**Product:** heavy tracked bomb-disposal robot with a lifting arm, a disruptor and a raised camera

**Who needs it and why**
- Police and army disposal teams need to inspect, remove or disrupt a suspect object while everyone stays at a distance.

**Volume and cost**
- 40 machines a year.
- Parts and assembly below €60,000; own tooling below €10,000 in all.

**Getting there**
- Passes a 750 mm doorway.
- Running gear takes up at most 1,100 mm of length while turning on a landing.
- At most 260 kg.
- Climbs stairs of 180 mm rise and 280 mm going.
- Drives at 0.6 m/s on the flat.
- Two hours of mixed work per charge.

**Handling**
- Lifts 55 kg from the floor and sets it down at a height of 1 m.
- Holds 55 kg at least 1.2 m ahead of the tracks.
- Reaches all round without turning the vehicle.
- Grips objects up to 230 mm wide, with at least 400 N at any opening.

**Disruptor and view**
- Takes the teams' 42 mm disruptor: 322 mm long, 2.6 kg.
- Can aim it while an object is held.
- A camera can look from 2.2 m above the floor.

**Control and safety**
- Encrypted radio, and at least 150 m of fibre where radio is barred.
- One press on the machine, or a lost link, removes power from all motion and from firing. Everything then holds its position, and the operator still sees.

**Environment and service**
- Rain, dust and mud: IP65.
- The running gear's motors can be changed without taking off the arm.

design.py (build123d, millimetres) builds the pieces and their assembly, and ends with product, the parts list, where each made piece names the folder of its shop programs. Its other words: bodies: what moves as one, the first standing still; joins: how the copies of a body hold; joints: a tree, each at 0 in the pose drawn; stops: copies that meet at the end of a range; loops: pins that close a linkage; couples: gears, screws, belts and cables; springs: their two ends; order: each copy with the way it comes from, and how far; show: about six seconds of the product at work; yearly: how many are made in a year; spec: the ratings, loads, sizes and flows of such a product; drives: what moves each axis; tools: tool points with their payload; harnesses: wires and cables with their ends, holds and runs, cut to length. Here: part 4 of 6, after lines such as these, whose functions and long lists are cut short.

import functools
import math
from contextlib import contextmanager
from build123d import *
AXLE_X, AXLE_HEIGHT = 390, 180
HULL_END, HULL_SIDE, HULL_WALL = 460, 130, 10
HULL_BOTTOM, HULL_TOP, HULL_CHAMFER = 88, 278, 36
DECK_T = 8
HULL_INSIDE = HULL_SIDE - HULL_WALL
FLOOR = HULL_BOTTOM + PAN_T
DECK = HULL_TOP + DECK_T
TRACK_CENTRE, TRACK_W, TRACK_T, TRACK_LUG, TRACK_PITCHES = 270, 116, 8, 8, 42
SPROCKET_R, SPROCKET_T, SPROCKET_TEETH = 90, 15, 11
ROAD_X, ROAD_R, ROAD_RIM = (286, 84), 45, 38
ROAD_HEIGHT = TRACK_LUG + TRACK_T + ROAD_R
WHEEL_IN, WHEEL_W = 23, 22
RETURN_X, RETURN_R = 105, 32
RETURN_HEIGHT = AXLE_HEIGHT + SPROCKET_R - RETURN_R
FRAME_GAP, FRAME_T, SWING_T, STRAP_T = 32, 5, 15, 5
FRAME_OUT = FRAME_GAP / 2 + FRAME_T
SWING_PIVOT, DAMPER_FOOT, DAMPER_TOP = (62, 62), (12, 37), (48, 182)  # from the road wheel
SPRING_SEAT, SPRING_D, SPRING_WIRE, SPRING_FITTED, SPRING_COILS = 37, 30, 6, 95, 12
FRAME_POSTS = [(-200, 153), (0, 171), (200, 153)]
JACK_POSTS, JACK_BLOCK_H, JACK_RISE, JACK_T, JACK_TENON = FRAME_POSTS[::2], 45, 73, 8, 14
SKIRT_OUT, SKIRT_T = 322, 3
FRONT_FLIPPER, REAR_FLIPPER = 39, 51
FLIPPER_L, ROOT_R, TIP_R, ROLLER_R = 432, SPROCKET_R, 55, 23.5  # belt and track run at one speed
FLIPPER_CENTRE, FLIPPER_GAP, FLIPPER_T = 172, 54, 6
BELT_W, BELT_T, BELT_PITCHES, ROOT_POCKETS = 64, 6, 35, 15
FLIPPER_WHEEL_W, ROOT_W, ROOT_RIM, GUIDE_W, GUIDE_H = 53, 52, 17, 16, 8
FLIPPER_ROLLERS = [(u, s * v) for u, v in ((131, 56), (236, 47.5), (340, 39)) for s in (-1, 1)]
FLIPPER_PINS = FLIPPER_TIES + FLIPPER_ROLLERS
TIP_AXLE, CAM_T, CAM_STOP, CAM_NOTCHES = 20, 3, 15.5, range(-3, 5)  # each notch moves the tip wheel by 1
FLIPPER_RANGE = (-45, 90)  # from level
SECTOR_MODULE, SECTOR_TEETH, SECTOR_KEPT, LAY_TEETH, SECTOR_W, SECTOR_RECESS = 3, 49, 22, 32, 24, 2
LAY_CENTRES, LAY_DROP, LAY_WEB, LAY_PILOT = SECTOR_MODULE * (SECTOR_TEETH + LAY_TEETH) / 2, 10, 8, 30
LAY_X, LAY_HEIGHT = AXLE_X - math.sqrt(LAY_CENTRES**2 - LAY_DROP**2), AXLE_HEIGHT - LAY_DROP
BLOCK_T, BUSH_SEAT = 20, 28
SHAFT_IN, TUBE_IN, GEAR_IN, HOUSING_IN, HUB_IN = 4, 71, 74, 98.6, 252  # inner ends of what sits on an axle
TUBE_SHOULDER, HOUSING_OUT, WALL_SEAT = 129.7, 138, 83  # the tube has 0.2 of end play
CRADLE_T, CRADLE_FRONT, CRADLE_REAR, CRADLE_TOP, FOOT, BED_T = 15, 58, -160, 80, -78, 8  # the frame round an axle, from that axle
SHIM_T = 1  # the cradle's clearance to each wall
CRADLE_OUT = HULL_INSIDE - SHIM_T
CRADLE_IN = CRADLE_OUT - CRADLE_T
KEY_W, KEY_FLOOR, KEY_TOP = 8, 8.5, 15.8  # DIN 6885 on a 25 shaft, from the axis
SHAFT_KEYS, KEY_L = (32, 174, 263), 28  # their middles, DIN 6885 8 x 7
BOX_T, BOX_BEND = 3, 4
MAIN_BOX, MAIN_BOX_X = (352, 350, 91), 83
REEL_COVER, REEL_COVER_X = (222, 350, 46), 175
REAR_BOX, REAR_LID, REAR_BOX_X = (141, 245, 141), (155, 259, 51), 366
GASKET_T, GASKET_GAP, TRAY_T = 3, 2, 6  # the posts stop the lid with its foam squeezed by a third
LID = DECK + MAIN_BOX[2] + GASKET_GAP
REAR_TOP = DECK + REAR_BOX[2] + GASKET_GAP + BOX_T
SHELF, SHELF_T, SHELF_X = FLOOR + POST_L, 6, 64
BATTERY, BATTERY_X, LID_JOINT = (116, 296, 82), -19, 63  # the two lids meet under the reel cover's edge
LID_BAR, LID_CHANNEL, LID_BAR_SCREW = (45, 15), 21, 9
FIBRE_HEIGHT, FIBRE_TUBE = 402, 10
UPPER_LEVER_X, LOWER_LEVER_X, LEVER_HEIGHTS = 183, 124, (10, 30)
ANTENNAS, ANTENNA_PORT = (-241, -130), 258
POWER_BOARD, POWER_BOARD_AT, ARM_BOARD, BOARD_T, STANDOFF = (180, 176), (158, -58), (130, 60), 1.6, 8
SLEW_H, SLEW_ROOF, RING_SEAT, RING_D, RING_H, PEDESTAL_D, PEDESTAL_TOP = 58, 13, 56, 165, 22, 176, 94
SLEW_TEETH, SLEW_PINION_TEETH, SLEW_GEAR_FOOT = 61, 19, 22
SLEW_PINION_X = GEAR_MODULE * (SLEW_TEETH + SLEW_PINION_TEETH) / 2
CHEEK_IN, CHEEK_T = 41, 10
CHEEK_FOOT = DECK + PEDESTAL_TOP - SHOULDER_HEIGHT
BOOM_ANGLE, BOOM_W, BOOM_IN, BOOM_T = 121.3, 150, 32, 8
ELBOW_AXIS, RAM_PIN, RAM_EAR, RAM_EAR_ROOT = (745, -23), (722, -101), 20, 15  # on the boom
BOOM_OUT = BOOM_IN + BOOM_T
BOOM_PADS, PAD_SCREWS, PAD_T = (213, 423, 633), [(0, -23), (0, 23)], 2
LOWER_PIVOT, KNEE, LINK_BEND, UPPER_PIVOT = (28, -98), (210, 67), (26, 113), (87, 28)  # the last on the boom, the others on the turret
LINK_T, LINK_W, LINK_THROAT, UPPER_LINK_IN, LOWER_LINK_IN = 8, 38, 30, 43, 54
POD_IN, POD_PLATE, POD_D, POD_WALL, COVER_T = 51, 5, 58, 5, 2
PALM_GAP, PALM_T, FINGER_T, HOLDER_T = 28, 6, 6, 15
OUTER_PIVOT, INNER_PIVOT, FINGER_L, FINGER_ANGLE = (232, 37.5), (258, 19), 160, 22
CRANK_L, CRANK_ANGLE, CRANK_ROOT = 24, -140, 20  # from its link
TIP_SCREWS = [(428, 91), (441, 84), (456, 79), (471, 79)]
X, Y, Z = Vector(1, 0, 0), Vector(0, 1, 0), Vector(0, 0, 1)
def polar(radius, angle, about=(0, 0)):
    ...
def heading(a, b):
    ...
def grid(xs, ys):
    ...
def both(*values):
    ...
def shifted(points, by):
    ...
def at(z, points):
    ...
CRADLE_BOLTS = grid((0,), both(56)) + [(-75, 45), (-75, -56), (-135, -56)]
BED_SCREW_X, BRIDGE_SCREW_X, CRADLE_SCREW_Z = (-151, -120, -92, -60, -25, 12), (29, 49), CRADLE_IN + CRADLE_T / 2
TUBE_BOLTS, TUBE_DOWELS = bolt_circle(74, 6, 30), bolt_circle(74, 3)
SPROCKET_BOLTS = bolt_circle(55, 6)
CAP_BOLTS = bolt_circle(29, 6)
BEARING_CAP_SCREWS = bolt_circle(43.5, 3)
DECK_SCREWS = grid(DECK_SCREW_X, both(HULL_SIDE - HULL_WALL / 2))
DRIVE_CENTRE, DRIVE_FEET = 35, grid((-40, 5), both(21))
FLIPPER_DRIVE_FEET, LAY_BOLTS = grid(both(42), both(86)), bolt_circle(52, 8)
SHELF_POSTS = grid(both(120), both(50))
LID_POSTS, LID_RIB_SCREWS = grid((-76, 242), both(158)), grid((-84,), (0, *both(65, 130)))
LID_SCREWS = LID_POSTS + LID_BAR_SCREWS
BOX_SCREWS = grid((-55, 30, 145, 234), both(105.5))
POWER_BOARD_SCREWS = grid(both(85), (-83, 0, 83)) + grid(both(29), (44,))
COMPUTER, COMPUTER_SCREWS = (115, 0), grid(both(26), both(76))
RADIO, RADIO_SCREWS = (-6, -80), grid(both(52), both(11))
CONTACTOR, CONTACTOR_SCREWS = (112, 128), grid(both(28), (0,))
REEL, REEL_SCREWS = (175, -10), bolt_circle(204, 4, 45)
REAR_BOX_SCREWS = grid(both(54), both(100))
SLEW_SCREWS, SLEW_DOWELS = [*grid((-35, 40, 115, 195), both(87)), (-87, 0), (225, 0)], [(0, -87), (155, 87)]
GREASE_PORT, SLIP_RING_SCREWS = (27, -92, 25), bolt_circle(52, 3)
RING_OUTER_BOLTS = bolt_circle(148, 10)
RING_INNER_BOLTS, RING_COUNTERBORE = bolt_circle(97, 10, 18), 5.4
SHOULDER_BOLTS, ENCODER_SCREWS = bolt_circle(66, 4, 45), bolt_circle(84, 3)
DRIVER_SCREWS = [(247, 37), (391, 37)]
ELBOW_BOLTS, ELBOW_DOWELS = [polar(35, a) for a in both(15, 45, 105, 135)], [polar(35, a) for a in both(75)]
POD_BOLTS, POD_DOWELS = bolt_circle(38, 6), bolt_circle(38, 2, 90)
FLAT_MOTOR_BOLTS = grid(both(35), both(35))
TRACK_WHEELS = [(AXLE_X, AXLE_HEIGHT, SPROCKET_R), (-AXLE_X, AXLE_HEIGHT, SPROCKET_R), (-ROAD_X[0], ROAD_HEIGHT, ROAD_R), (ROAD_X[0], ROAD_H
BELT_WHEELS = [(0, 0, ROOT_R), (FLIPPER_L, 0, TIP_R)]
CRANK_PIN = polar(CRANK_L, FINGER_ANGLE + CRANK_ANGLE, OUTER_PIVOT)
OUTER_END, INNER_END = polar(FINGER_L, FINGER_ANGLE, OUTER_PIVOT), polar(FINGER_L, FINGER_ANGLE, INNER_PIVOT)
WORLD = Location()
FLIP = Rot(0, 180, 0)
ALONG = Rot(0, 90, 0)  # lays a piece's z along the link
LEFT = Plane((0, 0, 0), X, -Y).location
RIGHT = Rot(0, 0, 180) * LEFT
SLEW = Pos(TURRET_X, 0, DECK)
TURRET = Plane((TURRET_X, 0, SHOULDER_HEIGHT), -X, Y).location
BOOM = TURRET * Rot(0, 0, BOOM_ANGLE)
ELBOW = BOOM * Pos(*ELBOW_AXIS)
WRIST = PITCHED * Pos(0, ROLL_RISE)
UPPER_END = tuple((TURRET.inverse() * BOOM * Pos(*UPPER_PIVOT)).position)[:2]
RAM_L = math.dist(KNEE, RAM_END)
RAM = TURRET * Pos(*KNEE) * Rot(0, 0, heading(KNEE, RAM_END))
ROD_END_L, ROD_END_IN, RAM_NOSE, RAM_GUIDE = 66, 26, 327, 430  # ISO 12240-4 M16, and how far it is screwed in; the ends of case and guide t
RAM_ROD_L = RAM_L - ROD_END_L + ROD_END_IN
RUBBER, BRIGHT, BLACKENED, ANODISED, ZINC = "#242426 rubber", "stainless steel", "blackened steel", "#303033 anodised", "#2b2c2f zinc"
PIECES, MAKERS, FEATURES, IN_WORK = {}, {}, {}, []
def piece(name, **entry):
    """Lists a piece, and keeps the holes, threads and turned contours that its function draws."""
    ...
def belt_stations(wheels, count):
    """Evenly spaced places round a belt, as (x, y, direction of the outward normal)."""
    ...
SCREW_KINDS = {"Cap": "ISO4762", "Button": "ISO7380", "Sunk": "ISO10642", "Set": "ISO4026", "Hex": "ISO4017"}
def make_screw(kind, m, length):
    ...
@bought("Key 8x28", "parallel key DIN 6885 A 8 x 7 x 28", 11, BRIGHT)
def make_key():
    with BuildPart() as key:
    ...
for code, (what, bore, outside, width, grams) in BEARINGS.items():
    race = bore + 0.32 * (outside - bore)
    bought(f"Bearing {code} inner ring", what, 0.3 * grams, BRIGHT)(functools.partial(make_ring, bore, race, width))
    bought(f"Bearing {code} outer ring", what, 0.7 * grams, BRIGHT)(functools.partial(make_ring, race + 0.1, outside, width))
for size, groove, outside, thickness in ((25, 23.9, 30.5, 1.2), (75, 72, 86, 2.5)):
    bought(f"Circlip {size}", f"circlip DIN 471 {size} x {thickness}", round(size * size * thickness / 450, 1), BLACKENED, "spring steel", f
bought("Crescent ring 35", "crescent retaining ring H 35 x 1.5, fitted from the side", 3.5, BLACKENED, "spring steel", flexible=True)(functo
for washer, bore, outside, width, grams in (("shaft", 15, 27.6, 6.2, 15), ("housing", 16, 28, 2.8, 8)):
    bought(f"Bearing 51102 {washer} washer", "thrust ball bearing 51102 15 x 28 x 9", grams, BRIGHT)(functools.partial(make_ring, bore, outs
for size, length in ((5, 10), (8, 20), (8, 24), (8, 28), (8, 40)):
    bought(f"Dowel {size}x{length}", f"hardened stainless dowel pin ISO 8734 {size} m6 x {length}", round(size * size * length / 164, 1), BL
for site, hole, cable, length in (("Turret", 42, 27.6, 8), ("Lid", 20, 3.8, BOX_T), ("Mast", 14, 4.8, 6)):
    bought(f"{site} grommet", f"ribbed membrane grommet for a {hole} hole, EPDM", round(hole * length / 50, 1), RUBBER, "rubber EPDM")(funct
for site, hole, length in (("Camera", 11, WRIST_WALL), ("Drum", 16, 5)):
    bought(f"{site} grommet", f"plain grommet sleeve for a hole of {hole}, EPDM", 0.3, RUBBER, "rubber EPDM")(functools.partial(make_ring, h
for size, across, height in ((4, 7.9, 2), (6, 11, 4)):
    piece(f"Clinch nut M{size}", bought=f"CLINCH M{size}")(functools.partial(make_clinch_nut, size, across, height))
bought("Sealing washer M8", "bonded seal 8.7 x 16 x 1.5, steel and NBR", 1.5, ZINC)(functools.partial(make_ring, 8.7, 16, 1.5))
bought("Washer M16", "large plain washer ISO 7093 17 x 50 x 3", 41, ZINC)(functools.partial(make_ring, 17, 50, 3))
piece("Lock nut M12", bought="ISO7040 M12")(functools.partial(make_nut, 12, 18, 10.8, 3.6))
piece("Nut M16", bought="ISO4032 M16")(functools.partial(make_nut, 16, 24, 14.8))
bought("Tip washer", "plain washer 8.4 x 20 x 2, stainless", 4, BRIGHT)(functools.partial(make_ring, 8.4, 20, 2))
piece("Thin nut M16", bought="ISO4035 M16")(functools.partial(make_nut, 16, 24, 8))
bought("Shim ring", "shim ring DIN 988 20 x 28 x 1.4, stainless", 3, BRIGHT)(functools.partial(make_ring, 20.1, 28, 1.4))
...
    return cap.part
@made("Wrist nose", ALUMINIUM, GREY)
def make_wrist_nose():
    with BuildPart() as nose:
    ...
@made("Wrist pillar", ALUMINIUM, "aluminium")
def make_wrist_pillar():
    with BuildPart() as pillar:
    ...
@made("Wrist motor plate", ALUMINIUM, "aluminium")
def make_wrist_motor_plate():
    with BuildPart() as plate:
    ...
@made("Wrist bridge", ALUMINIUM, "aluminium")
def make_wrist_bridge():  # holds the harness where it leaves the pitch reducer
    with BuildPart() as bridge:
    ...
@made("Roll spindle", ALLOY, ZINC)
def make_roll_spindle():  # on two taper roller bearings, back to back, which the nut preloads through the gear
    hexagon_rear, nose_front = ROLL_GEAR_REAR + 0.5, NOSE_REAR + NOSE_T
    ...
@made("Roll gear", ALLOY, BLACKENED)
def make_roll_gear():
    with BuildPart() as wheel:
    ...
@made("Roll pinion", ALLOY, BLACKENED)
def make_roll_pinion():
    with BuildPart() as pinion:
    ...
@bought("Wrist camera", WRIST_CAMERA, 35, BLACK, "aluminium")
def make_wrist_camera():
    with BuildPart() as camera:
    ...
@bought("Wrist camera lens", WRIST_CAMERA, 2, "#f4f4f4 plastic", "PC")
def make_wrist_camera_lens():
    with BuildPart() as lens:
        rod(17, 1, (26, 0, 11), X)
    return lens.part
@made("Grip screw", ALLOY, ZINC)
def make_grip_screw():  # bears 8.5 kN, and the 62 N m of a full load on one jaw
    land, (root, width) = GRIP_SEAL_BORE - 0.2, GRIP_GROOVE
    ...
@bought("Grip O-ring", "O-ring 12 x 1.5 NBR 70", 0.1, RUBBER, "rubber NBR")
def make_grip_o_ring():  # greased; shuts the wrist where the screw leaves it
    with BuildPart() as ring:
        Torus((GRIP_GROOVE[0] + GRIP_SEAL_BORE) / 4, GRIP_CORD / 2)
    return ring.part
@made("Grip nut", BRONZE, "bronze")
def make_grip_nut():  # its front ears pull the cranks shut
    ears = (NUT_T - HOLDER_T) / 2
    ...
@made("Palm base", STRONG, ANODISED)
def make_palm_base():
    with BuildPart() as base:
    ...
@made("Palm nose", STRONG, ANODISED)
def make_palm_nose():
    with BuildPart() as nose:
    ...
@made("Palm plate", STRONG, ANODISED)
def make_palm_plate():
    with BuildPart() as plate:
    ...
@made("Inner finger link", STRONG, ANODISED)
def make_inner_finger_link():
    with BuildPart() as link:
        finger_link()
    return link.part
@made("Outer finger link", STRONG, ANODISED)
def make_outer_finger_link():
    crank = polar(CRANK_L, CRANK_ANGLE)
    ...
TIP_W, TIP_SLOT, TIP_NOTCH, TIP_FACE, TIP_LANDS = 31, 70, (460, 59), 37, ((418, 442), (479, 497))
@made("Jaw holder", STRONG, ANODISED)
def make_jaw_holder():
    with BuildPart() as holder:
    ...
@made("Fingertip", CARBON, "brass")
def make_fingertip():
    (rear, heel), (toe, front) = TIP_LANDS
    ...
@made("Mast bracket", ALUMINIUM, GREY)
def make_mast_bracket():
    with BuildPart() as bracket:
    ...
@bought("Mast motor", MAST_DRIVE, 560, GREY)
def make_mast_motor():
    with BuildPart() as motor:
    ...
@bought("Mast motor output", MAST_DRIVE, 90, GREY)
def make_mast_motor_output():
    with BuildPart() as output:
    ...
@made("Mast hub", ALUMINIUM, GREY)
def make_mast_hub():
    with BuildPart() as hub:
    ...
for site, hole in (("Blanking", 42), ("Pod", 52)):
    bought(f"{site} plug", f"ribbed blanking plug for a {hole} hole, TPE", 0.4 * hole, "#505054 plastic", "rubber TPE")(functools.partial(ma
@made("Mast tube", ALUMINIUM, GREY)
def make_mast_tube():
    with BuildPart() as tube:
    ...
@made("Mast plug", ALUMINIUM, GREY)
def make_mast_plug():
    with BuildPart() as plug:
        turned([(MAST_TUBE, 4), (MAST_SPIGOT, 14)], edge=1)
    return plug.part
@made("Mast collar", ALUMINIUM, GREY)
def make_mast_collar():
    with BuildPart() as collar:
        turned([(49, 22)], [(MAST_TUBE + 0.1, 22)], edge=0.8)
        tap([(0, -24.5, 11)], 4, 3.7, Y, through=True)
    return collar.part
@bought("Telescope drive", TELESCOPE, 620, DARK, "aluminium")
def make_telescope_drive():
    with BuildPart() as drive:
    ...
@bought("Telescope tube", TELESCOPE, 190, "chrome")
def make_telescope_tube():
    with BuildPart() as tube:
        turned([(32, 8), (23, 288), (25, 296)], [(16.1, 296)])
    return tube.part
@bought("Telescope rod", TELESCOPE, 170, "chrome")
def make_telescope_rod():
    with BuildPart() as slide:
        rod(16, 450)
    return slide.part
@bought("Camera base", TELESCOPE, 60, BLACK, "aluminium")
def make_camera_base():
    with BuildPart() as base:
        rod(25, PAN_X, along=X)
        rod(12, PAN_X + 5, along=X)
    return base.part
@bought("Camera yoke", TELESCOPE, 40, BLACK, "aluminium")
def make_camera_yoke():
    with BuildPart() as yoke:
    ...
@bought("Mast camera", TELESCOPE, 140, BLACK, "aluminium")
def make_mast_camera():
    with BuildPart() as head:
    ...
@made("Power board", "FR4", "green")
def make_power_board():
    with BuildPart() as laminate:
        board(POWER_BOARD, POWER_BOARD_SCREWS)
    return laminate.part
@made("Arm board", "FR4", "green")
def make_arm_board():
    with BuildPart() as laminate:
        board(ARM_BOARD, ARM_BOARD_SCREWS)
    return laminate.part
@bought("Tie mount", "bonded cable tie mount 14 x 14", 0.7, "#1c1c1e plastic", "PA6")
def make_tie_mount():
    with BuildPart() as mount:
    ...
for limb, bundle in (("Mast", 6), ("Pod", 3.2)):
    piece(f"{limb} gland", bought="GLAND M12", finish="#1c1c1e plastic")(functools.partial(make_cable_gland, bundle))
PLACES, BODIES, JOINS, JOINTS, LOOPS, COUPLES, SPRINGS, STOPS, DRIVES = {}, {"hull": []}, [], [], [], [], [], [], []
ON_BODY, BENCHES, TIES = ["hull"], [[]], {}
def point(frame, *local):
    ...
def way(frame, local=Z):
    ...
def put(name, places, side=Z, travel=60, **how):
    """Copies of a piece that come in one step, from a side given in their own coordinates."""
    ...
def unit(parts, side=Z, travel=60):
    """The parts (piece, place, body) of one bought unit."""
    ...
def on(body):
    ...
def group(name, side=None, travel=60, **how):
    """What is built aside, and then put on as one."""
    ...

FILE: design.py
def screws(kind, m, length, frame, spots, along=-Z, bright=False, recess=5):
    name = f"Bright {kind.lower()} screw M{m}x{length}" if bright else f"{kind} screw M{m}x{length}"
    if name not in PIECES:
        piece(name, bought=f"{SCREW_KINDS[kind]} M{m}x{length}", finish=BRIGHT if bright else ZINC)(functools.partial(make_screw, kind, m, length))
    return put(name, [frame * Plane(spot, z_dir=-along).location for spot in spots], travel=length + recess)


def bearing(code, place, inner, outer, side=Z):
    return unit([(f"Bearing {code} inner ring", place, inner), (f"Bearing {code} outer ring", place, outer)], side)


def join(how, a, *others):
    JOINS.extend([a, b, how] for b in others)


def bed(a, *others):
    join("glue", a, *others)  # screwed faces on non-setting flange sealant, which part again


def folded_box(name, place, side=Z):
    length, width, _ = FOLDED[name]
    box = put(name, place, side)
    corners = [place * Pos(sx * length / 2, sy * width / 2) * Rot(0, 0, 90 * k) for k, (sx, sy) in enumerate(((1, 1), (-1, 1), (-1, -1), (1, -1)))]
    join("glue", box, *put(f"{name} seam", corners, in_place="poured"))
    return box


def joint(name, base, moves, frame, axis=Z, kind="hinge", **more):
    JOINTS.append({"name": name, "type": kind, "on": base, "moves": moves, "at": point(frame, 0, 0), "axis": way(frame, axis), **more})


def loop(a, b, frame, **more):
    LOOPS.append({"between": [a, b], "at": point(frame, 0, 0), "axis": way(frame), **more})


def drive(name, by, rated, peak, speed, **more):
    DRIVES.append({"joint": name, "by": by, "rated": rated, "peak": peak, "speed": speed, "brake": True, **more})  # shoulder and mast slide hold by a self-locking screw


def bearing_unit(name, axle, cheek):
    """A housing with its bushes and seals, pushed into a cradle from outside."""
    with group(name, way(axle), 45):
        housing = put("Bearing housing", axle * Pos(0, 0, HOUSING_IN))
        bushes = [put("Axle bush", axle * Pos(0, 0, z) * face) for z, face in ((HOUSING_IN, FLIP), (TUBE_SHOULDER - 2.6, WORLD))]
        join("press", housing, *bushes, put("Axle seal", axle * Pos(0, 0, HOUSING_OUT - 8)))
        join("press", housing, put("Housing O-ring", axle * Pos(0, 0, HULL_INSIDE + HULL_WALL / 2), travel=20))  # stretched into its groove
    join("glue", housing, cheek)  # retaining compound
    put("Circlip 75", axle * Pos(0, 0, CRADLE_IN - 2.55), -Z, 10)


def capsule(site, output, face, body):
    """A slip ring in the bore of a reducer's output; face lies on that output's inner end."""
    seat, (_, length, rise, tab) = face * Rot(0, 0, CAPSULE_TAB[site]), CAPSULES[site]
    stator, _ = unit([(f"{site} slip ring", seat, "boom"), (f"{site} slip ring rotor", seat, body)], travel=length + rise + 5)
    join("glue", output, stator)  # retaining compound, which also seals it
    screws("Button", 3, 6, seat, [(tab, 0, rise + 1.5)])


def dowels(size, host, frame, spots, side=Z):
    join("press", host, *put(f"Dowel {size}", [frame * Pos(*spot) for spot in spots], side, 30))


def tie_mount(name, host, frame, spot, normal, along):
    """A mount for a cable tie, bonded to a face; the bundle lies along it."""
    place = frame * Plane(spot, along, normal).location
    TIES[name] = put("Tie mount", place, travel=10), place
    join("glue", TIES[name][0], host)


def mounted_board(name, frame, holes):
    put("Standoff", [frame * Pos(*p) for p in holes], travel=12)
    put(name, frame * Pos(0, 0, STANDOFF))
    screws("Button", 3, 6, frame, at(STANDOFF + BOARD_T, holes))


SIDES = {"left": LEFT, "right": RIGHT}
FLIPPER_ANGLES = {"front": FRONT_FLIPPER, "rear": REAR_FLIPPER}
OUTWARD = {"front": RIGHT, "rear": LEFT}  # the side view in which that end lies toward +x
TRACK_MOTORS = {"left": LEFT * Pos(AXLE_X, AXLE_HEIGHT, DRIVE_CENTRE), "right": LEFT * Pos(AXLE_X, AXLE_HEIGHT, -DRIVE_CENTRE)}
CRADLES = {end: frame * Pos(AXLE_X, AXLE_HEIGHT) for end, frame in OUTWARD.items()}
LEVEL = Rot(-90, 0, 0)  # lays a plate flat in a side view
CORNERS = {(side, end): {} for side in SIDES for end in OUTWARD}


def corner_frames(side, end):
    """The frames of an axle, its flipper and its wheel shaft, turned so that teeth and pockets meet track and belt."""
    x = AXLE_X if SIDES[side] is OUTWARD[end] else -AXLE_X
    axle = SIDES[side] * Pos(x, AXLE_HEIGHT)
    swing = FLIPPER_ANGLES[end] if x > 0 else 180 - FLIPPER_ANGLES[end]
    hole = max(belt_stations(TRACK_WHEELS, TRACK_PITCHES), key=lambda s: s[0] * x)[2]
    lug, pocket = swing + min(belt_stations(BELT_WHEELS, BELT_PITCHES))[2], 360 / ROOT_POCKETS
    turn = min((hole + 360 * k / SPROCKET_TEETH for k in range(SPROCKET_TEETH)), key=lambda a: abs(math.remainder(a - lug, pocket)))
    return axle, axle * Rot(0, 0, swing), axle * Rot(0, 0, turn)


def fit_hull():
    pan = put("Belly pan", Pos(0, 0, HULL_BOTTOM))
    walls = [put("Hull side", LEFT * Pos(0, 0, z), side) for z, side in ((HULL_INSIDE, Z), (-HULL_SIDE, -Z))]
    join("weld", pan, *walls)  # TIG, from outside, on two mandrels through the axle bores
    for wall, frame in zip(walls, SIDES.values()):
        bosses = put("Post boss", [frame * Pos(*p, HULL_SIDE) for p in FRAME_POSTS])
        bed(wall, *bosses)
        for boss, post in zip(bosses, put("Frame post", [frame * Pos(*p, POST_IN) for p in FRAME_POSTS], travel=70)):
            join("press", boss, post)
        put("Washer M16", [frame * Pos(*p, HULL_INSIDE) * FLIP for p in FRAME_POSTS], travel=25)
        put("Nut M16", [frame * Pos(*p, HULL_INSIDE - 3) * FLIP for p in FRAME_POSTS], travel=20)
    put("Belly plug", [Pos(*p, HULL_BOTTOM) * FLIP for p in BELLY_PLUGS], travel=10)


def fit_flipper_drive(end):
    frame, pair, lay_shaft = OUTWARD[end], f"{end} flippers", f"{end} lay shaft"
    lay, mesh = frame * Pos(LAY_X, LAY_HEIGHT), heading((LAY_X, LAY_HEIGHT), (AXLE_X, AXLE_HEIGHT))
    shaft = lay * Rot(0, 0, mesh - (FLIPPER_ANGLES[end] + SECTOR_MIDDLE - 180 - mesh) * SECTOR_TEETH / LAY_TEETH)
    with on(lay_shaft), group(f"{end} flipper motor", [0, 0, 1]):
        motor = unit([("Flipper motor", lay, "hull"), ("Flipper motor output", shaft, lay_shaft)], Y)
        for side in SIDES:
            half = shaft if SIDES[side] is frame else shaft * Rot(180, 0, 0)
            CORNERS[side, end]["lay gear"] = put("Flipper pinion", half * Pos(0, 0, GEAR_IN))
            screws("Cap", 8, 20, half, at(LAY_FLANGE + LAY_WEB, LAY_BOLTS), recess=10)
    joint(pair, "hull", pair, CRADLES[end], range=[limit - FLIPPER_ANGLES[end] for limit in FLIPPER_RANGE])
    joint(lay_shaft, "hull", lay_shaft, lay)
    # 1.27 N m through 1000:1 at 52% is 330 at each pinion, then 49:32 at 92%; raising the hull asks 540, propping a full load at full reach 880
    drive(pair, motor, 920, 1150, 11.7)


def fit_cradle(end):
    """On the bench, motors and bulkheads are lined up on a ground bar through the cheeks' seats, and then screwed tight."""
    frame = CRADLES[end]
    under = frame * Pos(0, FOOT - BED_T) * LEVEL
    with group(f"{end} cradle", [0, 0, 1], 200):
        put("Cradle bed", under)
        fit_flipper_drive(end)
        screws("Sunk", 8, 20, under, at(0, FLIPPER_MOTOR_SCREWS), Z)
        for side in SIDES:
            s = 1 if SIDES[side] is OUTWARD[end] else -1
            if end == "rear":
                output = corner_frames(side, end)[2] * Pos(0, 0, DRIVE_CENTRE)
                drive(f"{side} rear wheel", unit([("Track motor", TRACK_MOTORS[side], "hull"), ("Track motor output", output, f"{side} rear wheel")], Y), 55, 120, 450)
            else:
                seat = frame * Pos(0, 0, s * (SHAFT_IN + BLOCK_T / 2) - BLOCK_T / 2)
                join("press", put("Nose bulkhead", seat, Y), put("Tube bush", seat, Z * s, 30))
            CORNERS[side, end]["cheek"] = put("Cradle cheek", frame * Pos(0, 0, s * CRADLE_SCREW_Z - CRADLE_T / 2), Y)
        screws("Sunk", 8, 20, under, at(0, TRACK_MOTOR_SCREWS if end == "rear" else BULKHEAD_SCREWS), Z)
        screws("Sunk", 6, 20, under, at(0, BED_SCREWS), Z)
    for side in SIDES:
        s = 1 if SIDES[side] is OUTWARD[end] else -1
        put("Cradle shim", frame * Pos(0, 0, s * (CRADLE_OUT + SHIM_T / 2) - SHIM_T / 2), Y, 180)
        put("Sealing washer M8", [frame * Plane(spot, z_dir=Z * s).location for spot in at(s * HULL_SIDE, CRADLE_BOLTS)], travel=10)
        screws("Hex", 8, 25, frame, at(s * (HULL_SIDE + 1.5), CRADLE_BOLTS), Z * -s)
        bearing_unit(f"{side} {end} bearing unit", corner_frames(side, end)[0], CORNERS[side, end]["cheek"])


def close_cradle(end):
    top, parts = CRADLES[end] * Pos(0, CRADLE_TOP) * LEVEL, CORNERS["right", end]
    put("Cradle bridge", top, travel=180)
    screws("Button", 6, 20, top, at(BED_T, BRIDGE_SCREWS))
    COUPLES.append({"follows": f"{end} lay shaft", "drive": f"{end} flippers", "ratio": -SECTOR_TEETH / LAY_TEETH, "between": [parts["lay gear"], parts["gear"]]})


def fit_key(frame, middle):
    put("Key 8x28", frame * Plane((KEY_FLOOR, 0, SHAFT_IN + middle), Z, X).location, travel=10)


def pin_screws(face):
    screws("Button", 8, 16, face, at(0, FLIPPER_PINS), bright=True)


def tip_screw(face):
    """Clamps the plate's slot between a washer and the cam."""
    put("Tip washer", face * Pos(FLIPPER_L, 0), travel=10)
    screws("Button", 8, 20, face, [(FLIPPER_L, 0, 2)], bright=True)


def fit_flipper(side, end):
    name, parts = f"{side} {end}", CORNERS[side, end]
    axle, flipper, shaft = corner_frames(side, end)
    pair, wheel, inner, outer = f"{end} flippers", f"{name} wheel", FLIPPER_CENTRE - FLIPPER_GAP / 2, FLIPPER_CENTRE + FLIPPER_GAP / 2
    forward, tip = Z if side == "left" else -Z, flipper * Pos(FLIPPER_L, 0)
    joint(wheel, "hull", wheel, axle * Pos(0, 0, FLIPPER_CENTRE), forward)
    with on(pair):
        over = WORLD if SIDES[side] is OUTWARD[end] else Rot(180, 0, 0)
        sector = flipper * Pos(0, 0, GEAR_IN + SECTOR_W / 2) * over
        parts["gear"] = put("Flipper gear", sector * Pos(0, 0, -SECTOR_W / 2), path=[way(axle, Z * -2.5), way(OUTWARD[end], X * 8), [0, 0, 180]])
        inner_face, outer_face = flipper * Pos(0, 0, inner - FLIPPER_T) * Rot(180, 0, 0), flipper * Pos(0, 0, outer + FLIPPER_T)
        # Slid in by hand, with the hull open: the root wheel is turned until the key enters, then the flipper until the hexagon does.
        with group(f"{name} flipper", way(axle), 140):
            tube = put("Flipper tube", flipper * Pos(0, 0, TUBE_IN))
            seal = put("Shaft seal", flipper * Pos(0, 0, TUBE_IN + 68))
            rings = bearing("6005", flipper * Pos(0, 0, TUBE_IN + 77), wheel, pair)
            join("press", tube, seal, rings[1], put("Tube bush", flipper * Pos(0, 0, TUBE_IN), -Z))
            dowels("8x20", tube, flipper, at(inner - FLIPPER_T, TUBE_DOWELS), -Z)
            plate = put("Flipper plate", flipper * Pos(0, 0, inner) * Rot(180, 0, 0), travel=90)
            screws("Sunk", 6, 20, flipper, at(inner - FLIPPER_T, TUBE_BOLTS), Z)
            dowels("5x10", plate, tip, [(-CAM_STOP, 0, inner - FLIPPER_T)])
            with on(wheel):
                spindle = put("Wheel shaft", shaft * Pos(0, 0, SHAFT_IN), travel=170)
                join("press", spindle, rings[0])
                put("Circlip 25", shaft * Pos(0, 0, TUBE_IN - 1.45), -Z, 75)
                for key in SHAFT_KEYS[end == "front" : -1]:
                    fit_key(shaft, key)
                with group(f"{name} root wheel", way(axle), 150):
                    parts["root"] = put("Root wheel", shaft * Pos(0, 0, FLIPPER_CENTRE - ROOT_W / 2))
                    join("press", parts["root"], put("Root wheel rim", shaft * Pos(0, 0, FLIPPER_CENTRE + ROOT_W / 2 - ROOT_RIM)))
                    put("Sprocket hub", shaft * Pos(0, 0, ROOT_HUB_IN))
                    screws("Button", 5, 16, shaft, at(ROOT_HUB_IN + HUB_L, SPROCKET_BOLTS))
                put("Shaft sleeve", shaft * Pos(0, 0, ROOT_HUB_IN + HUB_L), travel=110)
            put("Flipper pin", [flipper * Pos(*p, inner) for p in FLIPPER_PINS])
            put("Snail cam", tip * Pos(0, 0, inner))
            pin_screws(inner_face)
            for k, p in enumerate([(FLIPPER_L, 0), *FLIPPER_ROLLERS]):
                roller = f"{name} roller {k}" if k else f"{name} tip wheel"
                with on(roller):
                    parts.setdefault("tip", put("Flipper roller" if k else "Tip wheel", flipper * Pos(*p, FLIPPER_CENTRE - FLIPPER_WHEEL_W / 2)))
                joint(roller, pair, roller, flipper * Pos(*p, FLIPPER_CENTRE), forward)
            # The tip wheel, still without its axle, lies 20 back: that gives 40 of slack, where the belt's lugs need 27 to cross the rims.
            belt = put("Flipper belt", flipper * Pos(0, 0, FLIPPER_CENTRE), in_place="wound")
            put("Tip axle", tip * Pos(0, 0, inner + CAM_T))
            tip_screw(inner_face)
            put("Snail cam", tip * Pos(0, 0, outer - CAM_T))
            with group(f"{name} outer plate", way(axle), 100):
                plate = put("Flipper plate", flipper * Pos(0, 0, outer))
                join("press", plate, put("Flipper bush", flipper * Pos(0, 0, outer - 2), -Z))
                dowels("5x10", plate, tip, [(-CAM_STOP, 0, outer + FLIPPER_T - 10)])
            pin_screws(outer_face)
            tip_screw(outer_face)
        back = SECTOR_MIDDLE if over is WORLD else -SECTOR_MIDDLE
        ring = flipper * Pos(0, 0, GEAR_IN + SECTOR_RECESS - 1.55) * Rot(0, 0, back)
        put("Crescent ring 35", ring, path=[way(ring, X * -42), [0, 0, 100]])
    COUPLES.append({"follows": f"{name} tip wheel", "drive": wheel, "between": [parts["tip"], parts["root"]], "belt": belt})


def fit_swing_arm(name, frame, forward):
    """A swing arm with its bearing and damper; frame lies at the road wheel, x toward the pivot."""
    arm, wheel, body, piston = (f"{name} {part}" for part in ("swing arm", "road wheel", "damper", "damper rod"))
    strut = frame * Pos(*DAMPER_FOOT) * Rot(0, 0, heading(DAMPER_FOOT, DAMPER_TOP)) * ALONG
    with group(arm, [0, math.copysign(1, frame.position.Y), 0]), on(arm):
        lever = put("Swing arm", frame * Pos(0, 0, -SWING_T / 2))
        rings = bearing("3202", frame * Pos(0, 0, -ROAD_BEARING), wheel, arm)
        for face in (WORLD, FLIP):
            put("Bearing cap", frame * face * Pos(0, 0, SWING_T / 2))
        screws("Button", 3, 25, frame, at(SWING_T / 2 + BEARING_CAP_T, BEARING_CAP_SCREWS))
        bushes = [put("Swing bush", frame * Pos(*SWING_PIVOT) * face * Pos(0, 0, 0.5)) for face in (WORLD, FLIP)]
        damper = unit([("Damper body", strut, body), ("Damper rod", strut, piston), ("Suspension spring", strut * Pos(0, 0, SPRING_SEAT), body)])
        join("press", lever, rings[1], *bushes, put("Dowel 8x24", frame * Pos(*DAMPER_FOOT, -12)))
    joint(arm, "hull", arm, frame * Pos(*SWING_PIVOT), -Z)
    joint(body, arm, body, frame * Pos(*DAMPER_FOOT))
    joint(piston, body, piston, strut * Pos(0, 0, 100), -Z, "slide", range=[-4, 16])
    joint(wheel, arm, wheel, frame, forward)
    loop(piston, "hull", frame * Pos(*DAMPER_TOP))
    SPRINGS.append({"copy": damper[2], "from": [body, point(strut, 0, 0, SPRING_SEAT)], "to": [piston, point(strut, 0, 0, SPRING_SEAT + SPRING_FITTED)]})
    STOPS.extend({"joint": piston, "at": end, "between": damper[:2]} for end in (-4, 16))
    return rings[0]


def fit_road_wheel(name, frame, inner_ring):
    with on(f"{name} road wheel"):
        for half, which in ((frame * FLIP, "inner"), (frame, "outer")):
            with group(f"{name} {which} disc", way(half), 30):
                disc = put("Road wheel", half * Pos(0, 0, ROAD_BEARING))
                join("glue", put("Road tyre", half * Pos(0, 0, WHEEL_IN + 0.5)), disc)  # bonded
        join("press", put("Road axle", frame * Pos(0, 0, -ROAD_FACE - AXLE_TAIL), travel=110), inner_ring)
        screws("Button", 3, 8, frame, at(ROAD_FACE + 3, CAP_BOLTS), bright=True)
        put("Lock nut M12", frame * FLIP * Pos(0, 0, ROAD_FACE), travel=20)


def fit_running_gear(side):
    frame, forward = SIDES[side], Z if side == "left" else -Z
    track, inside = frame * Pos(0, 0, TRACK_CENTRE), -FRAME_GAP / 2
    put("Washer M16", [track * Pos(*p, -FRAME_OUT - 3) for p in FRAME_POSTS], travel=90)
    put("Frame plate", track * Pos(0, 0, -FRAME_OUT), travel=90)
    put("Frame spacer", track * Pos(*FRAME_POSTS[1], inside), travel=90)
    put("Jack block", [track * Pos(*p, inside) for p in JACK_POSTS], travel=90)
    put("Jack bridge", [track * Pos(x, y + JACK_RISE) * LEVEL for x, y in JACK_POSTS], -Y)
    put("Strap post", [track * Pos(*p, inside) for p in STRAP_POSTS])
    put("Frame pin", [track * Pos(*p, -PIN_END) for p in stations(SWING_PIVOT) + stations(DAMPER_TOP)])
    put("Return axle", [track * Pos(x, RETURN_HEIGHT, -RETURN_END) for x in both(RETURN_X)])
    wheels = {f"{side} {k}": x for k, x in enumerate(sorted(both(*ROAD_X), reverse=side == "right"), 1)}
    rings = {name: fit_swing_arm(name, track * Pos(x, ROAD_HEIGHT) * (FLIP if x > 0 else WORLD), -forward if x > 0 else forward) for name, x in wheels.items()}
    put("Frame plate", track * Pos(0, 0, -inside))
    screws("Cap", 8, 60, track, [(x, y + JACK_RISE + JACK_T, 0) for x, y in JACK_POSTS], -Y)  # a key reaches them through the track's drive holes
    put("Washer M16", [track * Pos(*p, FRAME_OUT) for p in FRAME_POSTS], travel=35)
    put("Nut M16", [track * Pos(*p, FRAME_OUT + 3) for p in FRAME_POSTS], travel=35)
    for half, which in ((track, "outer"), (track * FLIP, "inner")):
        put("Tension strap", [half * Pos(x, y, FRAME_OUT) * Rot(0, 0, 180 * (x > 0)) for x, y in stations(DAMPER_TOP)[:2]], travel=20)
        screws("Button", 8, 20, half, at(PIN_END, STRAP_POSTS))
        for k, x in enumerate(both(RETURN_X), 1):
            roller, place = f"{side} {which} return roller {k}", half * Pos(x, RETURN_HEIGHT, FRAME_OUT + 0.2)
            with on(roller):
                put("Return roller", place, travel=30)
            joint(roller, "hull", roller, place)
        screws("Button", 8, 10, half, at(RETURN_END, grid(both(RETURN_X), (RETURN_HEIGHT,))), bright=True)
    for name, x in wheels.items():
        fit_road_wheel(name, track * Pos(x, ROAD_HEIGHT), rings[name])
    sprockets, hubs = [], {end: corner_frames(side, end)[2] * Pos(0, 0, HUB_IN) for end in OUTWARD}
    for end, hub in hubs.items():
        with on(f"{side} {end} wheel"):
            fit_key(corner_frames(side, end)[2], SHAFT_KEYS[-1])
            sprockets.append(put("Sprocket", hub * Pos(0, 0, HUB_SEAT - SPROCKET_T)))
    # The endless track is laid on with the frame raised and the sprockets loose on the bare shafts: 38 of slack. The hubs then centre them.
    COUPLES.append({"follows": f"{side} front wheel", "drive": f"{side} rear wheel", "between": sprockets, "belt": put("Track", track, in_place="wound")})
    for end, hub in hubs.items():
        with on(f"{side} {end} wheel"):
            put("Sprocket hub", hub)
            screws("Button", 5, 20, hub, at(HUB_L, SPROCKET_BOLTS))
            put("Shaft cap", hub * Pos(0, 0, HUB_L))
            screws("Button", 10, 16, hub, [(0, 0, HUB_L + 3)], bright=True)  # turns with its shaft; the key takes the torque
    put("Side plate", frame * Pos(0, 0, SKIRT_OUT))
    screws("Button", 6, 12, frame, at(SKIRT_OUT + SKIRT_T, FRAME_POSTS), bright=True)


ANTENNA_FRAMES = [LEFT * Pos(x, ANTENNA_PORT, HULL_SIDE) for x in ANTENNAS]
BREATHERS = [RIGHT * Pos(-x, ANTENNA_PORT, HULL_SIDE) for x in ANTENNAS]
SHELF_TOP = SHELF + SHELF_T
HULL_TIES = {  # on what, where, its face's normal, and the way of the bundle
    "left track": ("Flipper motor-2", (LAY_X, -25, LAY_HEIGHT + FLIPPER_CASE), Z, X),
    "right track": ("Flipper motor-2", (LAY_X, 42, LAY_HEIGHT + FLIPPER_CASE), Z, X),
    "front flippers": ("Hull side-2", (40, HULL_INSIDE, 170), -Y, Z),
    "rear flippers": ("Hull side-2", (160, HULL_INSIDE, 170), -Y, Z),
    "slew": ("Hull side-2", (-20, HULL_INSIDE, 240), -Y, X),
}
DECK_TIES = {"arm front": (-270, 70), "arm rear": (-100, 106), "tail": (272, 78)}


def fit_hull_fittings():
    for frame in ANTENNA_FRAMES:
        put("Antenna", frame)
        put("Antenna collar", frame * Pos(0, 24, 20) * Rot(-90, 0, 0), travel=400)
    put("Breather", BREATHERS)
    for frame in (*ANTENNA_FRAMES, *BREATHERS):
        put("Panel nut", frame * Pos(0, 0, -HULL_WALL) * FLIP, travel=10)
    bay = Pos(SHELF_X, 0)
    put("Post", [bay * Pos(*p, FLOOR) for p in SHELF_POSTS], travel=200)
    screws("Button", 5, 16, bay, at(HULL_BOTTOM, SHELF_POSTS), Z)
    put("Equipment shelf", bay * Pos(0, 0, SHELF), travel=120)
    screws("Sunk", 5, 16, bay, at(SHELF_TOP, SHELF_POSTS))
    for name, centre, holes in (("Radio", RADIO, RADIO_SCREWS), ("Computer", COMPUTER, COMPUTER_SCREWS)):
        put(name, Pos(*centre, SHELF_TOP), travel=110)
        screws("Button", 4, 8, Pos(*centre), at(SHELF_TOP + 2.5, holes))
    for name, (host, *place) in HULL_TIES.items():
        tie_mount(name, host, WORLD, *place)


SLEW_MOTOR, SLIP_RING_FOOT = SLEW * Pos(SLEW_PINION_X, 0, -DECK_T) * Rot(180, 0, 0), SLEW * Pos(0, 0, -DECK_T - 3)


def fit_turret():
    bed(put("Slew housing", SLEW), "Deck-1")
    screws("Cap", 8, 10, SLEW, [GREASE_PORT], Y, bright=True)
    unit([("Slew bearing outer ring", SLEW * Pos(0, 0, RING_SEAT), "hull"), ("Slew bearing inner ring", SLEW * Pos(0, 0, RING_SEAT), "turret")])
    screws("Cap", 5, 25, SLEW, at(RING_SEAT + RING_H - RING_COUNTERBORE, RING_OUTER_BOLTS))
    with on("turret"):
        put("Turret spacer", SLEW * Pos(0, 0, RING_SEAT + RING_H - RING_PILOT))
        with group("pedestal", [0, 0, 1]):
            put("Pedestal", SLEW * Pos(0, 0, PEDESTAL_TOP - PEDESTAL_H))
            put("Near cheek", TURRET * Pos(0, 0, -CHEEK_IN - CHEEK_T), Y)
            put("Far cheek", TURRET * Pos(0, 0, CHEEK_IN), Y)
            screws("Sunk", 6, 25, SLEW, at(PEDESTAL_TOP - PEDESTAL_T, CHEEK_SCREWS), Z)
        put("Slew gear", SLEW * Pos(0, 0, SLEW_GEAR_FOOT), -Z, 70)
        screws("Cap", 5, 45, SLEW, at(RING_SEAT - GEAR_FLANGE, RING_INNER_BOLTS), Z, recess=50)  # all ten of the bearing's holes
        join("press", "Pedestal-1", put("Turret grommet", SLEW * Pos(0, 0, PEDESTAL_TOP - 8), travel=200))


def fit_deck():
    pinion = SLEW * Pos(SLEW_PINION_X, 0, SLEW_GEAR_FOOT - SLEW_PINION_HUB)
    with group("deck", [0, 0, 1], 450):
        bed(put("Deck", Pos(0, 0, HULL_TOP)), "Belly pan-1", "Hull side-1", "Hull side-2")
        for name, spot in DECK_TIES.items():
            tie_mount(name, "Deck-1", WORLD, (*spot, HULL_TOP), -Z, X)
        dowels("5x10", "Deck-1", SLEW, at(-5, SLEW_DOWELS))
        motor = unit([("Slew motor", SLEW_MOTOR, "hull"), ("Slew motor shaft", SLEW_MOTOR, "slew pinion")])
        screws("Sunk", 6, 20, SLEW_MOTOR, at(-DECK_T, FLAT_MOTOR_BOLTS), Z)
        with on("slew pinion"):
            put("Slew pinion", pinion)
            screws("Set", 5, 8, pinion, [(-17.99, 0, SLEW_PINION_HUB / 2)], X)
        with group("turret", [0, 0, 1]):
            fit_turret()
        screws("Cap", 5, 16, SLEW, at(-DECK_T, SLEW_SCREWS), Z)
        join("press", "Turret grommet-1", unit([("Slip ring", SLIP_RING_FOOT, "hull"), ("Slip ring rotor", SLIP_RING_FOOT, "turret")], -Z, 115)[1])
        screws("Button", 4, 10, SLIP_RING_FOOT, at(0, SLIP_RING_SCREWS), Z)
    screws("Sunk", 5, 20, WORLD, at(DECK, DECK_SCREWS))
    joint("turret", "hull", "turret", SLEW * Pos(0, 0, SLEW_H), range=[-205, 205])
    joint("slew pinion", "hull", "slew pinion", pinion)
    COUPLES.append({"follows": "slew pinion", "drive": "turret", "ratio": -SLEW_TEETH / SLEW_PINION_TEETH, "between": ["Slew pinion-1", "Slew gear-1"]})
    drive("turret", motor, 245, 465, 16)


BOX_FLOOR, TRAY_TOP, LID_TOP = DECK + BOX_T, DECK + BOX_T + TRAY_T, LID + BOX_T
REAR_CAMERA, CHARGE_SOCKET, STOP_BUTTON = (Pos(REAR_BOX_X + REAR_BOX[0] / 2, y, DECK + z) * ALONG for y, z in (*REAR_PORTS, STOP_PORT))
KEY_SWITCH = RIGHT * Pos(-SWITCH_X, DECK + SWITCH_HEIGHT, MAIN_BOX[1] / 2)
PACK = Pos(BATTERY_X, 0, TRAY_TOP)


def fit_boxes():
    with group("rear box", [0, 0, 1], 140):
        box = folded_box("Rear box", Pos(REAR_BOX_X, 0, DECK))
        bed(box, "Deck-1")
        for name, port, nut in (("Rear camera", REAR_CAMERA, "Panel nut"), ("Charge socket", CHARGE_SOCKET, "Panel nut"), ("Stop button", STOP_BUTTON, "Ring nut")):
            put(name, port)
            put(nut, port * Pos(0, 0, -BOX_T) * FLIP, travel=30)
        tie_mount("rear box", box, WORLD, (REAR_BOX_X, REAR_BOX[1] / 2 - BOX_T, DECK + 50), -Y, X)
        guide = put("Fibre guide", Pos(FIBRE_ENDS[0], 0, FIBRE_HEIGHT) * ALONG, travel=180)
        join("glue", guide, box, put("Fibre trumpet", Pos(FIBRE_ENDS[1] - 10, 0, FIBRE_HEIGHT) * ALONG))
    put("Rear pillar", [Pos(REAR_BOX_X + x, y, BOX_FLOOR) for x, y in REAR_BOX_SCREWS], travel=160)
    put("Bay O-ring", Pos(0, 0, DECK - BAY_GROOVE[1] / 2))
    wall = MAIN_BOX[1] / 2
    with group("main box", [0, 0, 1]):
        box = folded_box("Main box", Pos(MAIN_BOX_X, 0, DECK))
        join("press", box, put("Clinch nut M6", LEFT * Pos(LOWER_LEVER_X, LID - LEVER_HEIGHTS[1], wall - BOX_T) * FLIP, travel=10))
        for frame, s in ((LEFT, 1), (RIGHT, -1)):
            strip, earth = (frame * Pos(s * x, DECK + LOW_SCREW, wall) for x in (STRIP_X, EARTH_X))
            join("press", box, *put("Clinch nut M4", [face * Pos(0, 0, -BOX_T) * FLIP for face in (strip, earth)], travel=10))
            join("glue", box, put("Corner strip", strip))
            screws("Button", 4, 8, strip, [(0, 0, COVER_T)], bright=True)
            screws("Button", 4, 8, earth, [(0, 0, 0)], bright=True)
        put("Post", [Pos(*p, BOX_FLOOR) for p in LID_POSTS], travel=100)
        screws("Button", 5, 12, WORLD, at(DECK, LID_POSTS), Z)
    tie_mount("controls", put("Board tray", Pos(0, 0, BOX_FLOOR), travel=100), WORLD, (238, 72, TRAY_TOP), Z, Y)
    screws("Sunk", 5, 16, WORLD, at(TRAY_TOP, BOX_SCREWS))
    put("Key switch", KEY_SWITCH)
    put("Ring nut", KEY_SWITCH * Pos(0, 0, -BOX_T) * FLIP, travel=30)
    put("Contactor", Pos(*CONTACTOR, TRAY_TOP), travel=100)
    screws("Button", 4, 8, Pos(*CONTACTOR), at(TRAY_TOP + 2.5, CONTACTOR_SCREWS))
    mounted_board("Power board", Pos(*POWER_BOARD_AT, TRAY_TOP), POWER_BOARD_SCREWS)
    bar = LEFT * Pos(LID_JOINT, LID - LID_BAR_SCREW)
    bed(box, put("Lid bar", Pos(LID_JOINT, 0, LID - LID_BAR[1]), travel=25))
    for s in (-1, 1):
        screws("Button", 5, 12, bar, [(0, 0, s * wall)], Z * -s)
    put("Battery", PACK, travel=200)  # lifts out by its strap, after six screws and two plugs


def close_boxes():
    with group("rear lid", [0, 0, 1]):
        lid = folded_box("Rear lid", Pos(REAR_BOX_X, 0, REAR_TOP) * Rot(180, 0, 0), -Z)
        join("glue", lid, put("Rear gasket", Pos(REAR_BOX_X, 0, REAR_TOP - BOX_T - GASKET_T), -Z))
    screws("Button", 5, 12, Pos(REAR_BOX_X, 0), at(REAR_TOP, REAR_BOX_SCREWS))
    with group("battery lid", [0, 0, 1], 20):
        join("glue", put("Battery lid", Pos(0, 0, LID)), put("Battery gasket", Pos(0, 0, LID - GASKET_T), -Z))
        put("Lid rib", LEFT * Pos(LID_RIB_SCREWS[0][0], LID - 5, -140), -Y)
        screws("Button", 4, 10, WORLD, at(LID_TOP, LID_RIB_SCREWS))
    with group("main lid", path=[[0, 0, 12], [-16, 0, 0], [0, 0, 33]]):
        lid = put("Main lid", Pos(0, 0, LID))
        join("glue", lid, put("Lid gasket", Pos(0, 0, LID - GASKET_T), -Z))
        join("press", lid, put("Lid grommet", Pos(*LID_PORT, LID)), *put("Clinch nut M4", [Pos(*p, LID) * FLIP for p in shifted(REEL_SCREWS, REEL)], travel=10))
        put("Cleat", [LEFT * Pos(UPPER_LEVER_X, LID_TOP, y - 5) for y in both(CLEAT_Y)], Y)
        screws("Button", 5, 12, WORLD, at(LID, UPPER_CLEAT_SCREWS), Z)
        put("Cleat", LEFT * Pos(LOWER_CLEAT[0], LID, -LOWER_CLEAT[1] - 5) * Rot(0, 0, 180), Y)
        screws("Button", 5, 12, WORLD, at(LID_TOP, LOWER_CLEAT_SCREWS))
    screws("Button", 5, 16, WORLD, at(LID_TOP, LID_SCREWS))
    put("Clamp lever", LEFT * Pos(LOWER_LEVER_X, LID - LEVER_HEIGHTS[1], MAIN_BOX[1] / 2), travel=15)
    put("Fibre reel", Pos(*REEL, LID_TOP))
    screws("Button", 4, 8, Pos(*REEL), at(LID_TOP + 2, REEL_SCREWS), recess=40)
    folded_box("Reel cover", Pos(REEL_COVER_X, 0, LID_TOP + REEL_COVER[2]) * Rot(180, 0, 0), -Z)
    put("Clamp lever", [LEFT * Pos(UPPER_LEVER_X, LID_TOP + h, REEL_COVER[1] / 2) for h in LEVER_HEIGHTS], travel=15)
    put("Clamp lever", RIGHT * Pos(-UPPER_LEVER_X, LID_TOP + LEVER_HEIGHTS[1], REEL_COVER[1] / 2), travel=15)

def fit_boom():
    far = CHEEK_IN + CHEEK_T
    with on("turret"):
        foot = TURRET * Pos(0, CHEEK_FOOT)
        join("glue", *unit([("Drive camera", foot, "turret"), ("Drive camera window", foot, "turret")], X))
        with group("turret back", way(TURRET, -X)):
            back = put("Turret back", foot * Pos(BACK_SCREWS[0][0] - 5, 0) * ALONG)
            tie_mount("turret", back, foot, (BACK_SCREWS[0][0] + 5, 54, 8), X, Y)
        screws("Sunk", 4, 16, TURRET, at(far, CAMERA_SCREWS + BACK_SCREWS))
    with on("boom"), group("boom", [0, 0, 1], 130):
        plates = [put("Near boom plate", BOOM * Pos(0, 0, -BOOM_OUT))]
        join("press", plates[0], put("Shoulder bush", BOOM * FLIP * Pos(0, 0, BOOM_IN)))
        join("press", put("Shoulder drum", BOOM * Pos(0, 0, -BOOM_IN)), put("Drum grommet", BOOM * Pos(56.2, 0, SOCKET_Z) * ALONG, travel=10))
        screws("Sunk", 6, 16, BOOM, at(-BOOM_OUT, SHOULDER_BOLTS), Z)
        seat = BOOM * Pos(0, 0, DRUM_FLOOR - BOOM_IN)
        encoder = unit([("Shoulder encoder", seat, "boom"), ("Shoulder encoder hub", seat * Pos(0, 0, 0.5), "turret")])
        screws("Button", 4, 12, seat, at(3, ENCODER_SCREWS), recess=40)
        with group("elbow hub", way(BOOM)):
            dowels("8x24", put("Elbow hub", ELBOW * Pos(0, 0, -BOOM_IN - HUB_SPIGOTS[0])), ELBOW, at(-BOOM_OUT - 8, ELBOW_DOWELS), -Z)
            dowels("5x10", "Elbow hub-1", ELBOW, at(BOOM_IN + HUB_SPIGOTS[1] - 5, POD_DOWELS))
        put("Boom driver", BOOM * Pos(0, 0, -BOOM_IN))
        screws("Button", 5, 14, BOOM, at(-BOOM_OUT, DRIVER_SCREWS), Z)
        spacers = put("Boom spacer", [BOOM * Pos(x, 0, -BOOM_IN) for x in BOOM_PADS])
        tie_mount("boom foot", plates[0], BOOM, (170, TRUNK_Y, -BOOM_IN), Z, X)
        for name, z in zip(("elbow feed", "pod feed"), both(12)):
            tie_mount(name, spacers[2], BOOM, (BOOM_PADS[2], 35, z), Y, X)
        tie_mount("actuator", plates[0], BOOM, (108, -60, -BOOM_IN), Z, Y)
        plates.append(put("Far boom plate", BOOM * Pos(0, 0, BOOM_IN), travel=70))
        join("press", plates[1], put("Shoulder bush", BOOM * Pos(0, 0, BOOM_IN)))
        for plate, face in zip(plates, (Rot(180, 0, 0), WORLD)):
            put("Boom pad", [BOOM * face * Pos(x, 0, BOOM_OUT) for x in BOOM_PADS])
            screws("Button", 8, 25, BOOM * face, at(BOOM_OUT + PAD_T, [p for x in BOOM_PADS for p in shifted(PAD_SCREWS, (x, 0))]))
            join("press", plate, put("Pivot bush", BOOM * Pos(*UPPER_PIVOT) * face * Pos(0, 0, BOOM_OUT)))
    with on("turret"):
        shaft = put("Shoulder shaft", TURRET * Pos(0, 0, -far), -Z, 110)
        join("press", shaft, "Near cheek-1")
        join("glue", shaft, encoder[1])  # retaining compound
        for plate, face in (("Near cheek-1", FLIP), ("Far cheek-1", WORLD)):
            put("Shoulder cap", TURRET * face * Pos(0, 0, far))
            screws("Button", 3, 8, TURRET * face, at(far + 3, CAP_BOLTS))
            join("press", plate, put("Pivot bush", TURRET * Pos(*LOWER_PIVOT) * face * Pos(0, 0, far), travel=15))
    joint("shoulder", "turret", "boom", TURRET, -Z, range=[-10, 100], holds_by=["Shoulder actuator-1", "Shoulder actuator rod-1"])


LAMP_FOOT = TURRET * Pos(0, CHEEK_FOOT, CHEEK_IN + CHEEK_T)


def fit_linkage():
    pivots = {"upper link": TURRET * Pos(*UPPER_END), "lower link": TURRET * Pos(*LOWER_PIVOT) * Rot(0, 0, heading(LOWER_PIVOT, KNEE))}
    with group("linkage", way(TURRET, Vector(polar(1, 20))), 360):
        with on("lower link"):
            put("Knee pin", RAM * Pos(0, 0, -KNEE_END))
        nose = [("Shoulder actuator guide", RAM * Pos(RAM_NOSE - RAM_SPIGOT, 0) * ALONG, "actuator"), ("Shoulder actuator plug", RAM * Pos(RAM_PLUG, 0, -12) * FLIP, "actuator")]
        ram = unit([("Shoulder actuator", RAM, "actuator"), ("Shoulder actuator rod", RAM, "actuator rod"), *nose], travel=100)
        join("press", ram[0], *ram[2:])
        for face, s in ((WORLD, 1), (FLIP, -1)):
            with on("lower link"):
                put("Knee spacer", RAM * face * Pos(0, 0, 12.15))
            with on("upper link"):
                link = put("Upper link", pivots["upper link"] * Pos(0, 0, s * (UPPER_LINK_IN + LINK_T / 2) - LINK_T / 2), Z * s)
                join("press", link, put("Link bush", RAM * face * Pos(0, 0, UPPER_LINK_IN)))
            with on("lower link"):
                put("Lower link", pivots["lower link"] * Pos(0, 0, s * (LOWER_LINK_IN + LINK_T / 2) - LINK_T / 2), Z * s)
                screws("Button", 8, 16, RAM * face, [(0, 0, LOWER_LINK_IN + LINK_T)])
    for (body, pivot), inner, pin in zip(pivots.items(), (UPPER_LINK_IN, LOWER_LINK_IN), ("Upper link pin", "Link pin")):
        with on(body):
            put("Shim ring", [pivot * Pos(0, 0, z) for z in (inner - 1.4, -inner)], -X, 35)
            put(pin, pivot * Pos(0, 0, -inner - LINK_T), -Z, 130)
            for face in (WORLD, FLIP):
                put("Link cap", pivot * face * Pos(0, 0, inner + LINK_T), travel=20)
                screws("Button", 3, 10, pivot * face, at(inner + LINK_T + 3, CAP_BOLTS))
                screws("Button", 6, 12, pivot * face, [(0, 0, inner + LINK_T + 3)])
    with on("turret"):
        join("glue", *unit([(name, LAMP_FOOT, "turret") for name in ("Lamp", "Lamp lens")]))
        screws("Button", 4, 12, TURRET, at(CHEEK_IN + CHEEK_T + 3, LAMP_SCREWS))
    joint("lower link", "turret", "lower link", pivots["lower link"])
    joint("upper link", "lower link", "upper link", RAM)
    loop("upper link", "boom", pivots["upper link"])
    joint("actuator", "lower link", "actuator", RAM)
    joint("actuator rod", "actuator", "actuator rod", RAM * Pos(RAM_GUIDE - 20, 0), X, "slide", range=[-248, 27])
    # Its lever at the shoulder runs from 103, boom raised, to 159: 930 to 1,430 N m at about 4 degrees a second. A full load at full reach asks 1,150.
    drive("actuator rod", ram[:2], 9000, 10000, 10.5)


def fit_rod_end():
    eye = RAM * Pos(RAM_L, 0)
    with on("actuator rod"):
        with group("rod end", way(RAM, X), ROD_END_IN + 2):
            put("Rod end", eye)
            put("Thin nut M16", RAM * Pos(RAM_ROD_L, 0) * ALONG, -Z, 40)
    with on("boom"):
        put("Actuator spacer", [BOOM * Pos(*RAM_PIN, z) for z in (-BOOM_IN, BOOM_IN - 21.4)], -Y)
        join("press", put("Actuator pin", BOOM * Pos(*RAM_PIN, -BOOM_OUT - 3), -Z, 100), "Near boom plate-1")
        put("Shaft cap", BOOM * Pos(*RAM_PIN, BOOM_OUT))
        screws("Button", 10, 16, BOOM, [(*RAM_PIN, BOOM_OUT + 3)], bright=True)
    loop("actuator rod", "boom", eye)


def wrist_at(x, y=0):
    return WRIST * Pos(x, y) * ALONG


def fit_finger(name, frame):
    outer, inner, jaw = (f"{name} {part}" for part in ("finger", "guide link", "jaw"))
    links = {body: frame * Pos(*pivot) * Rot(0, 0, FINGER_ANGLE) for body, pivot in ((outer, OUTER_PIVOT), (inner, INNER_PIVOT))}
    pieces, pins, offset = {outer: "Outer finger link", inner: "Inner finger link"}, {}, (PALM_GAP + HOLDER_T) / 4
    with group(outer, way(frame, Y)):
        for body, link in links.items():
            with on(body):
                plate = put(pieces[body], link * Pos(0, 0, -offset - FINGER_T / 2))
                pins[body] = [put("Dowel 8x40", link * Pos(0, 0, -20)), put("Dowel 8x28", link * Pos(FINGER_L, 0, -14))]
                if body == outer:
                    pins[body].append(put("Dowel 8x28", link * Pos(*polar(CRANK_L, CRANK_ANGLE), -14)))
                join("press", plate, *pins[body])
        with on(jaw):
            put("Jaw holder", frame * Pos(*OUTER_END, -HOLDER_T / 2))
            put("Fingertip", frame * Pos(*OUTER_END, -TIP_W / 2), X, 90)
            for s in (-1, 1):
                screws("Button", 5, 14, frame, at(s * TIP_W / 2, TIP_SCREWS), Z * -s)
        for body, link in links.items():
            with on(body):
                join("press", put(pieces[body], link * Pos(0, 0, offset - FINGER_T / 2)), *pins[body])
            joint(body, "gripper", body, link)
    joint(jaw, outer, jaw, frame * Pos(*OUTER_END))
    loop(inner, jaw, frame * Pos(*INNER_END))
    loop("grip nut", outer, frame * Pos(*CRANK_PIN), type="slot", along=way(frame, Y))
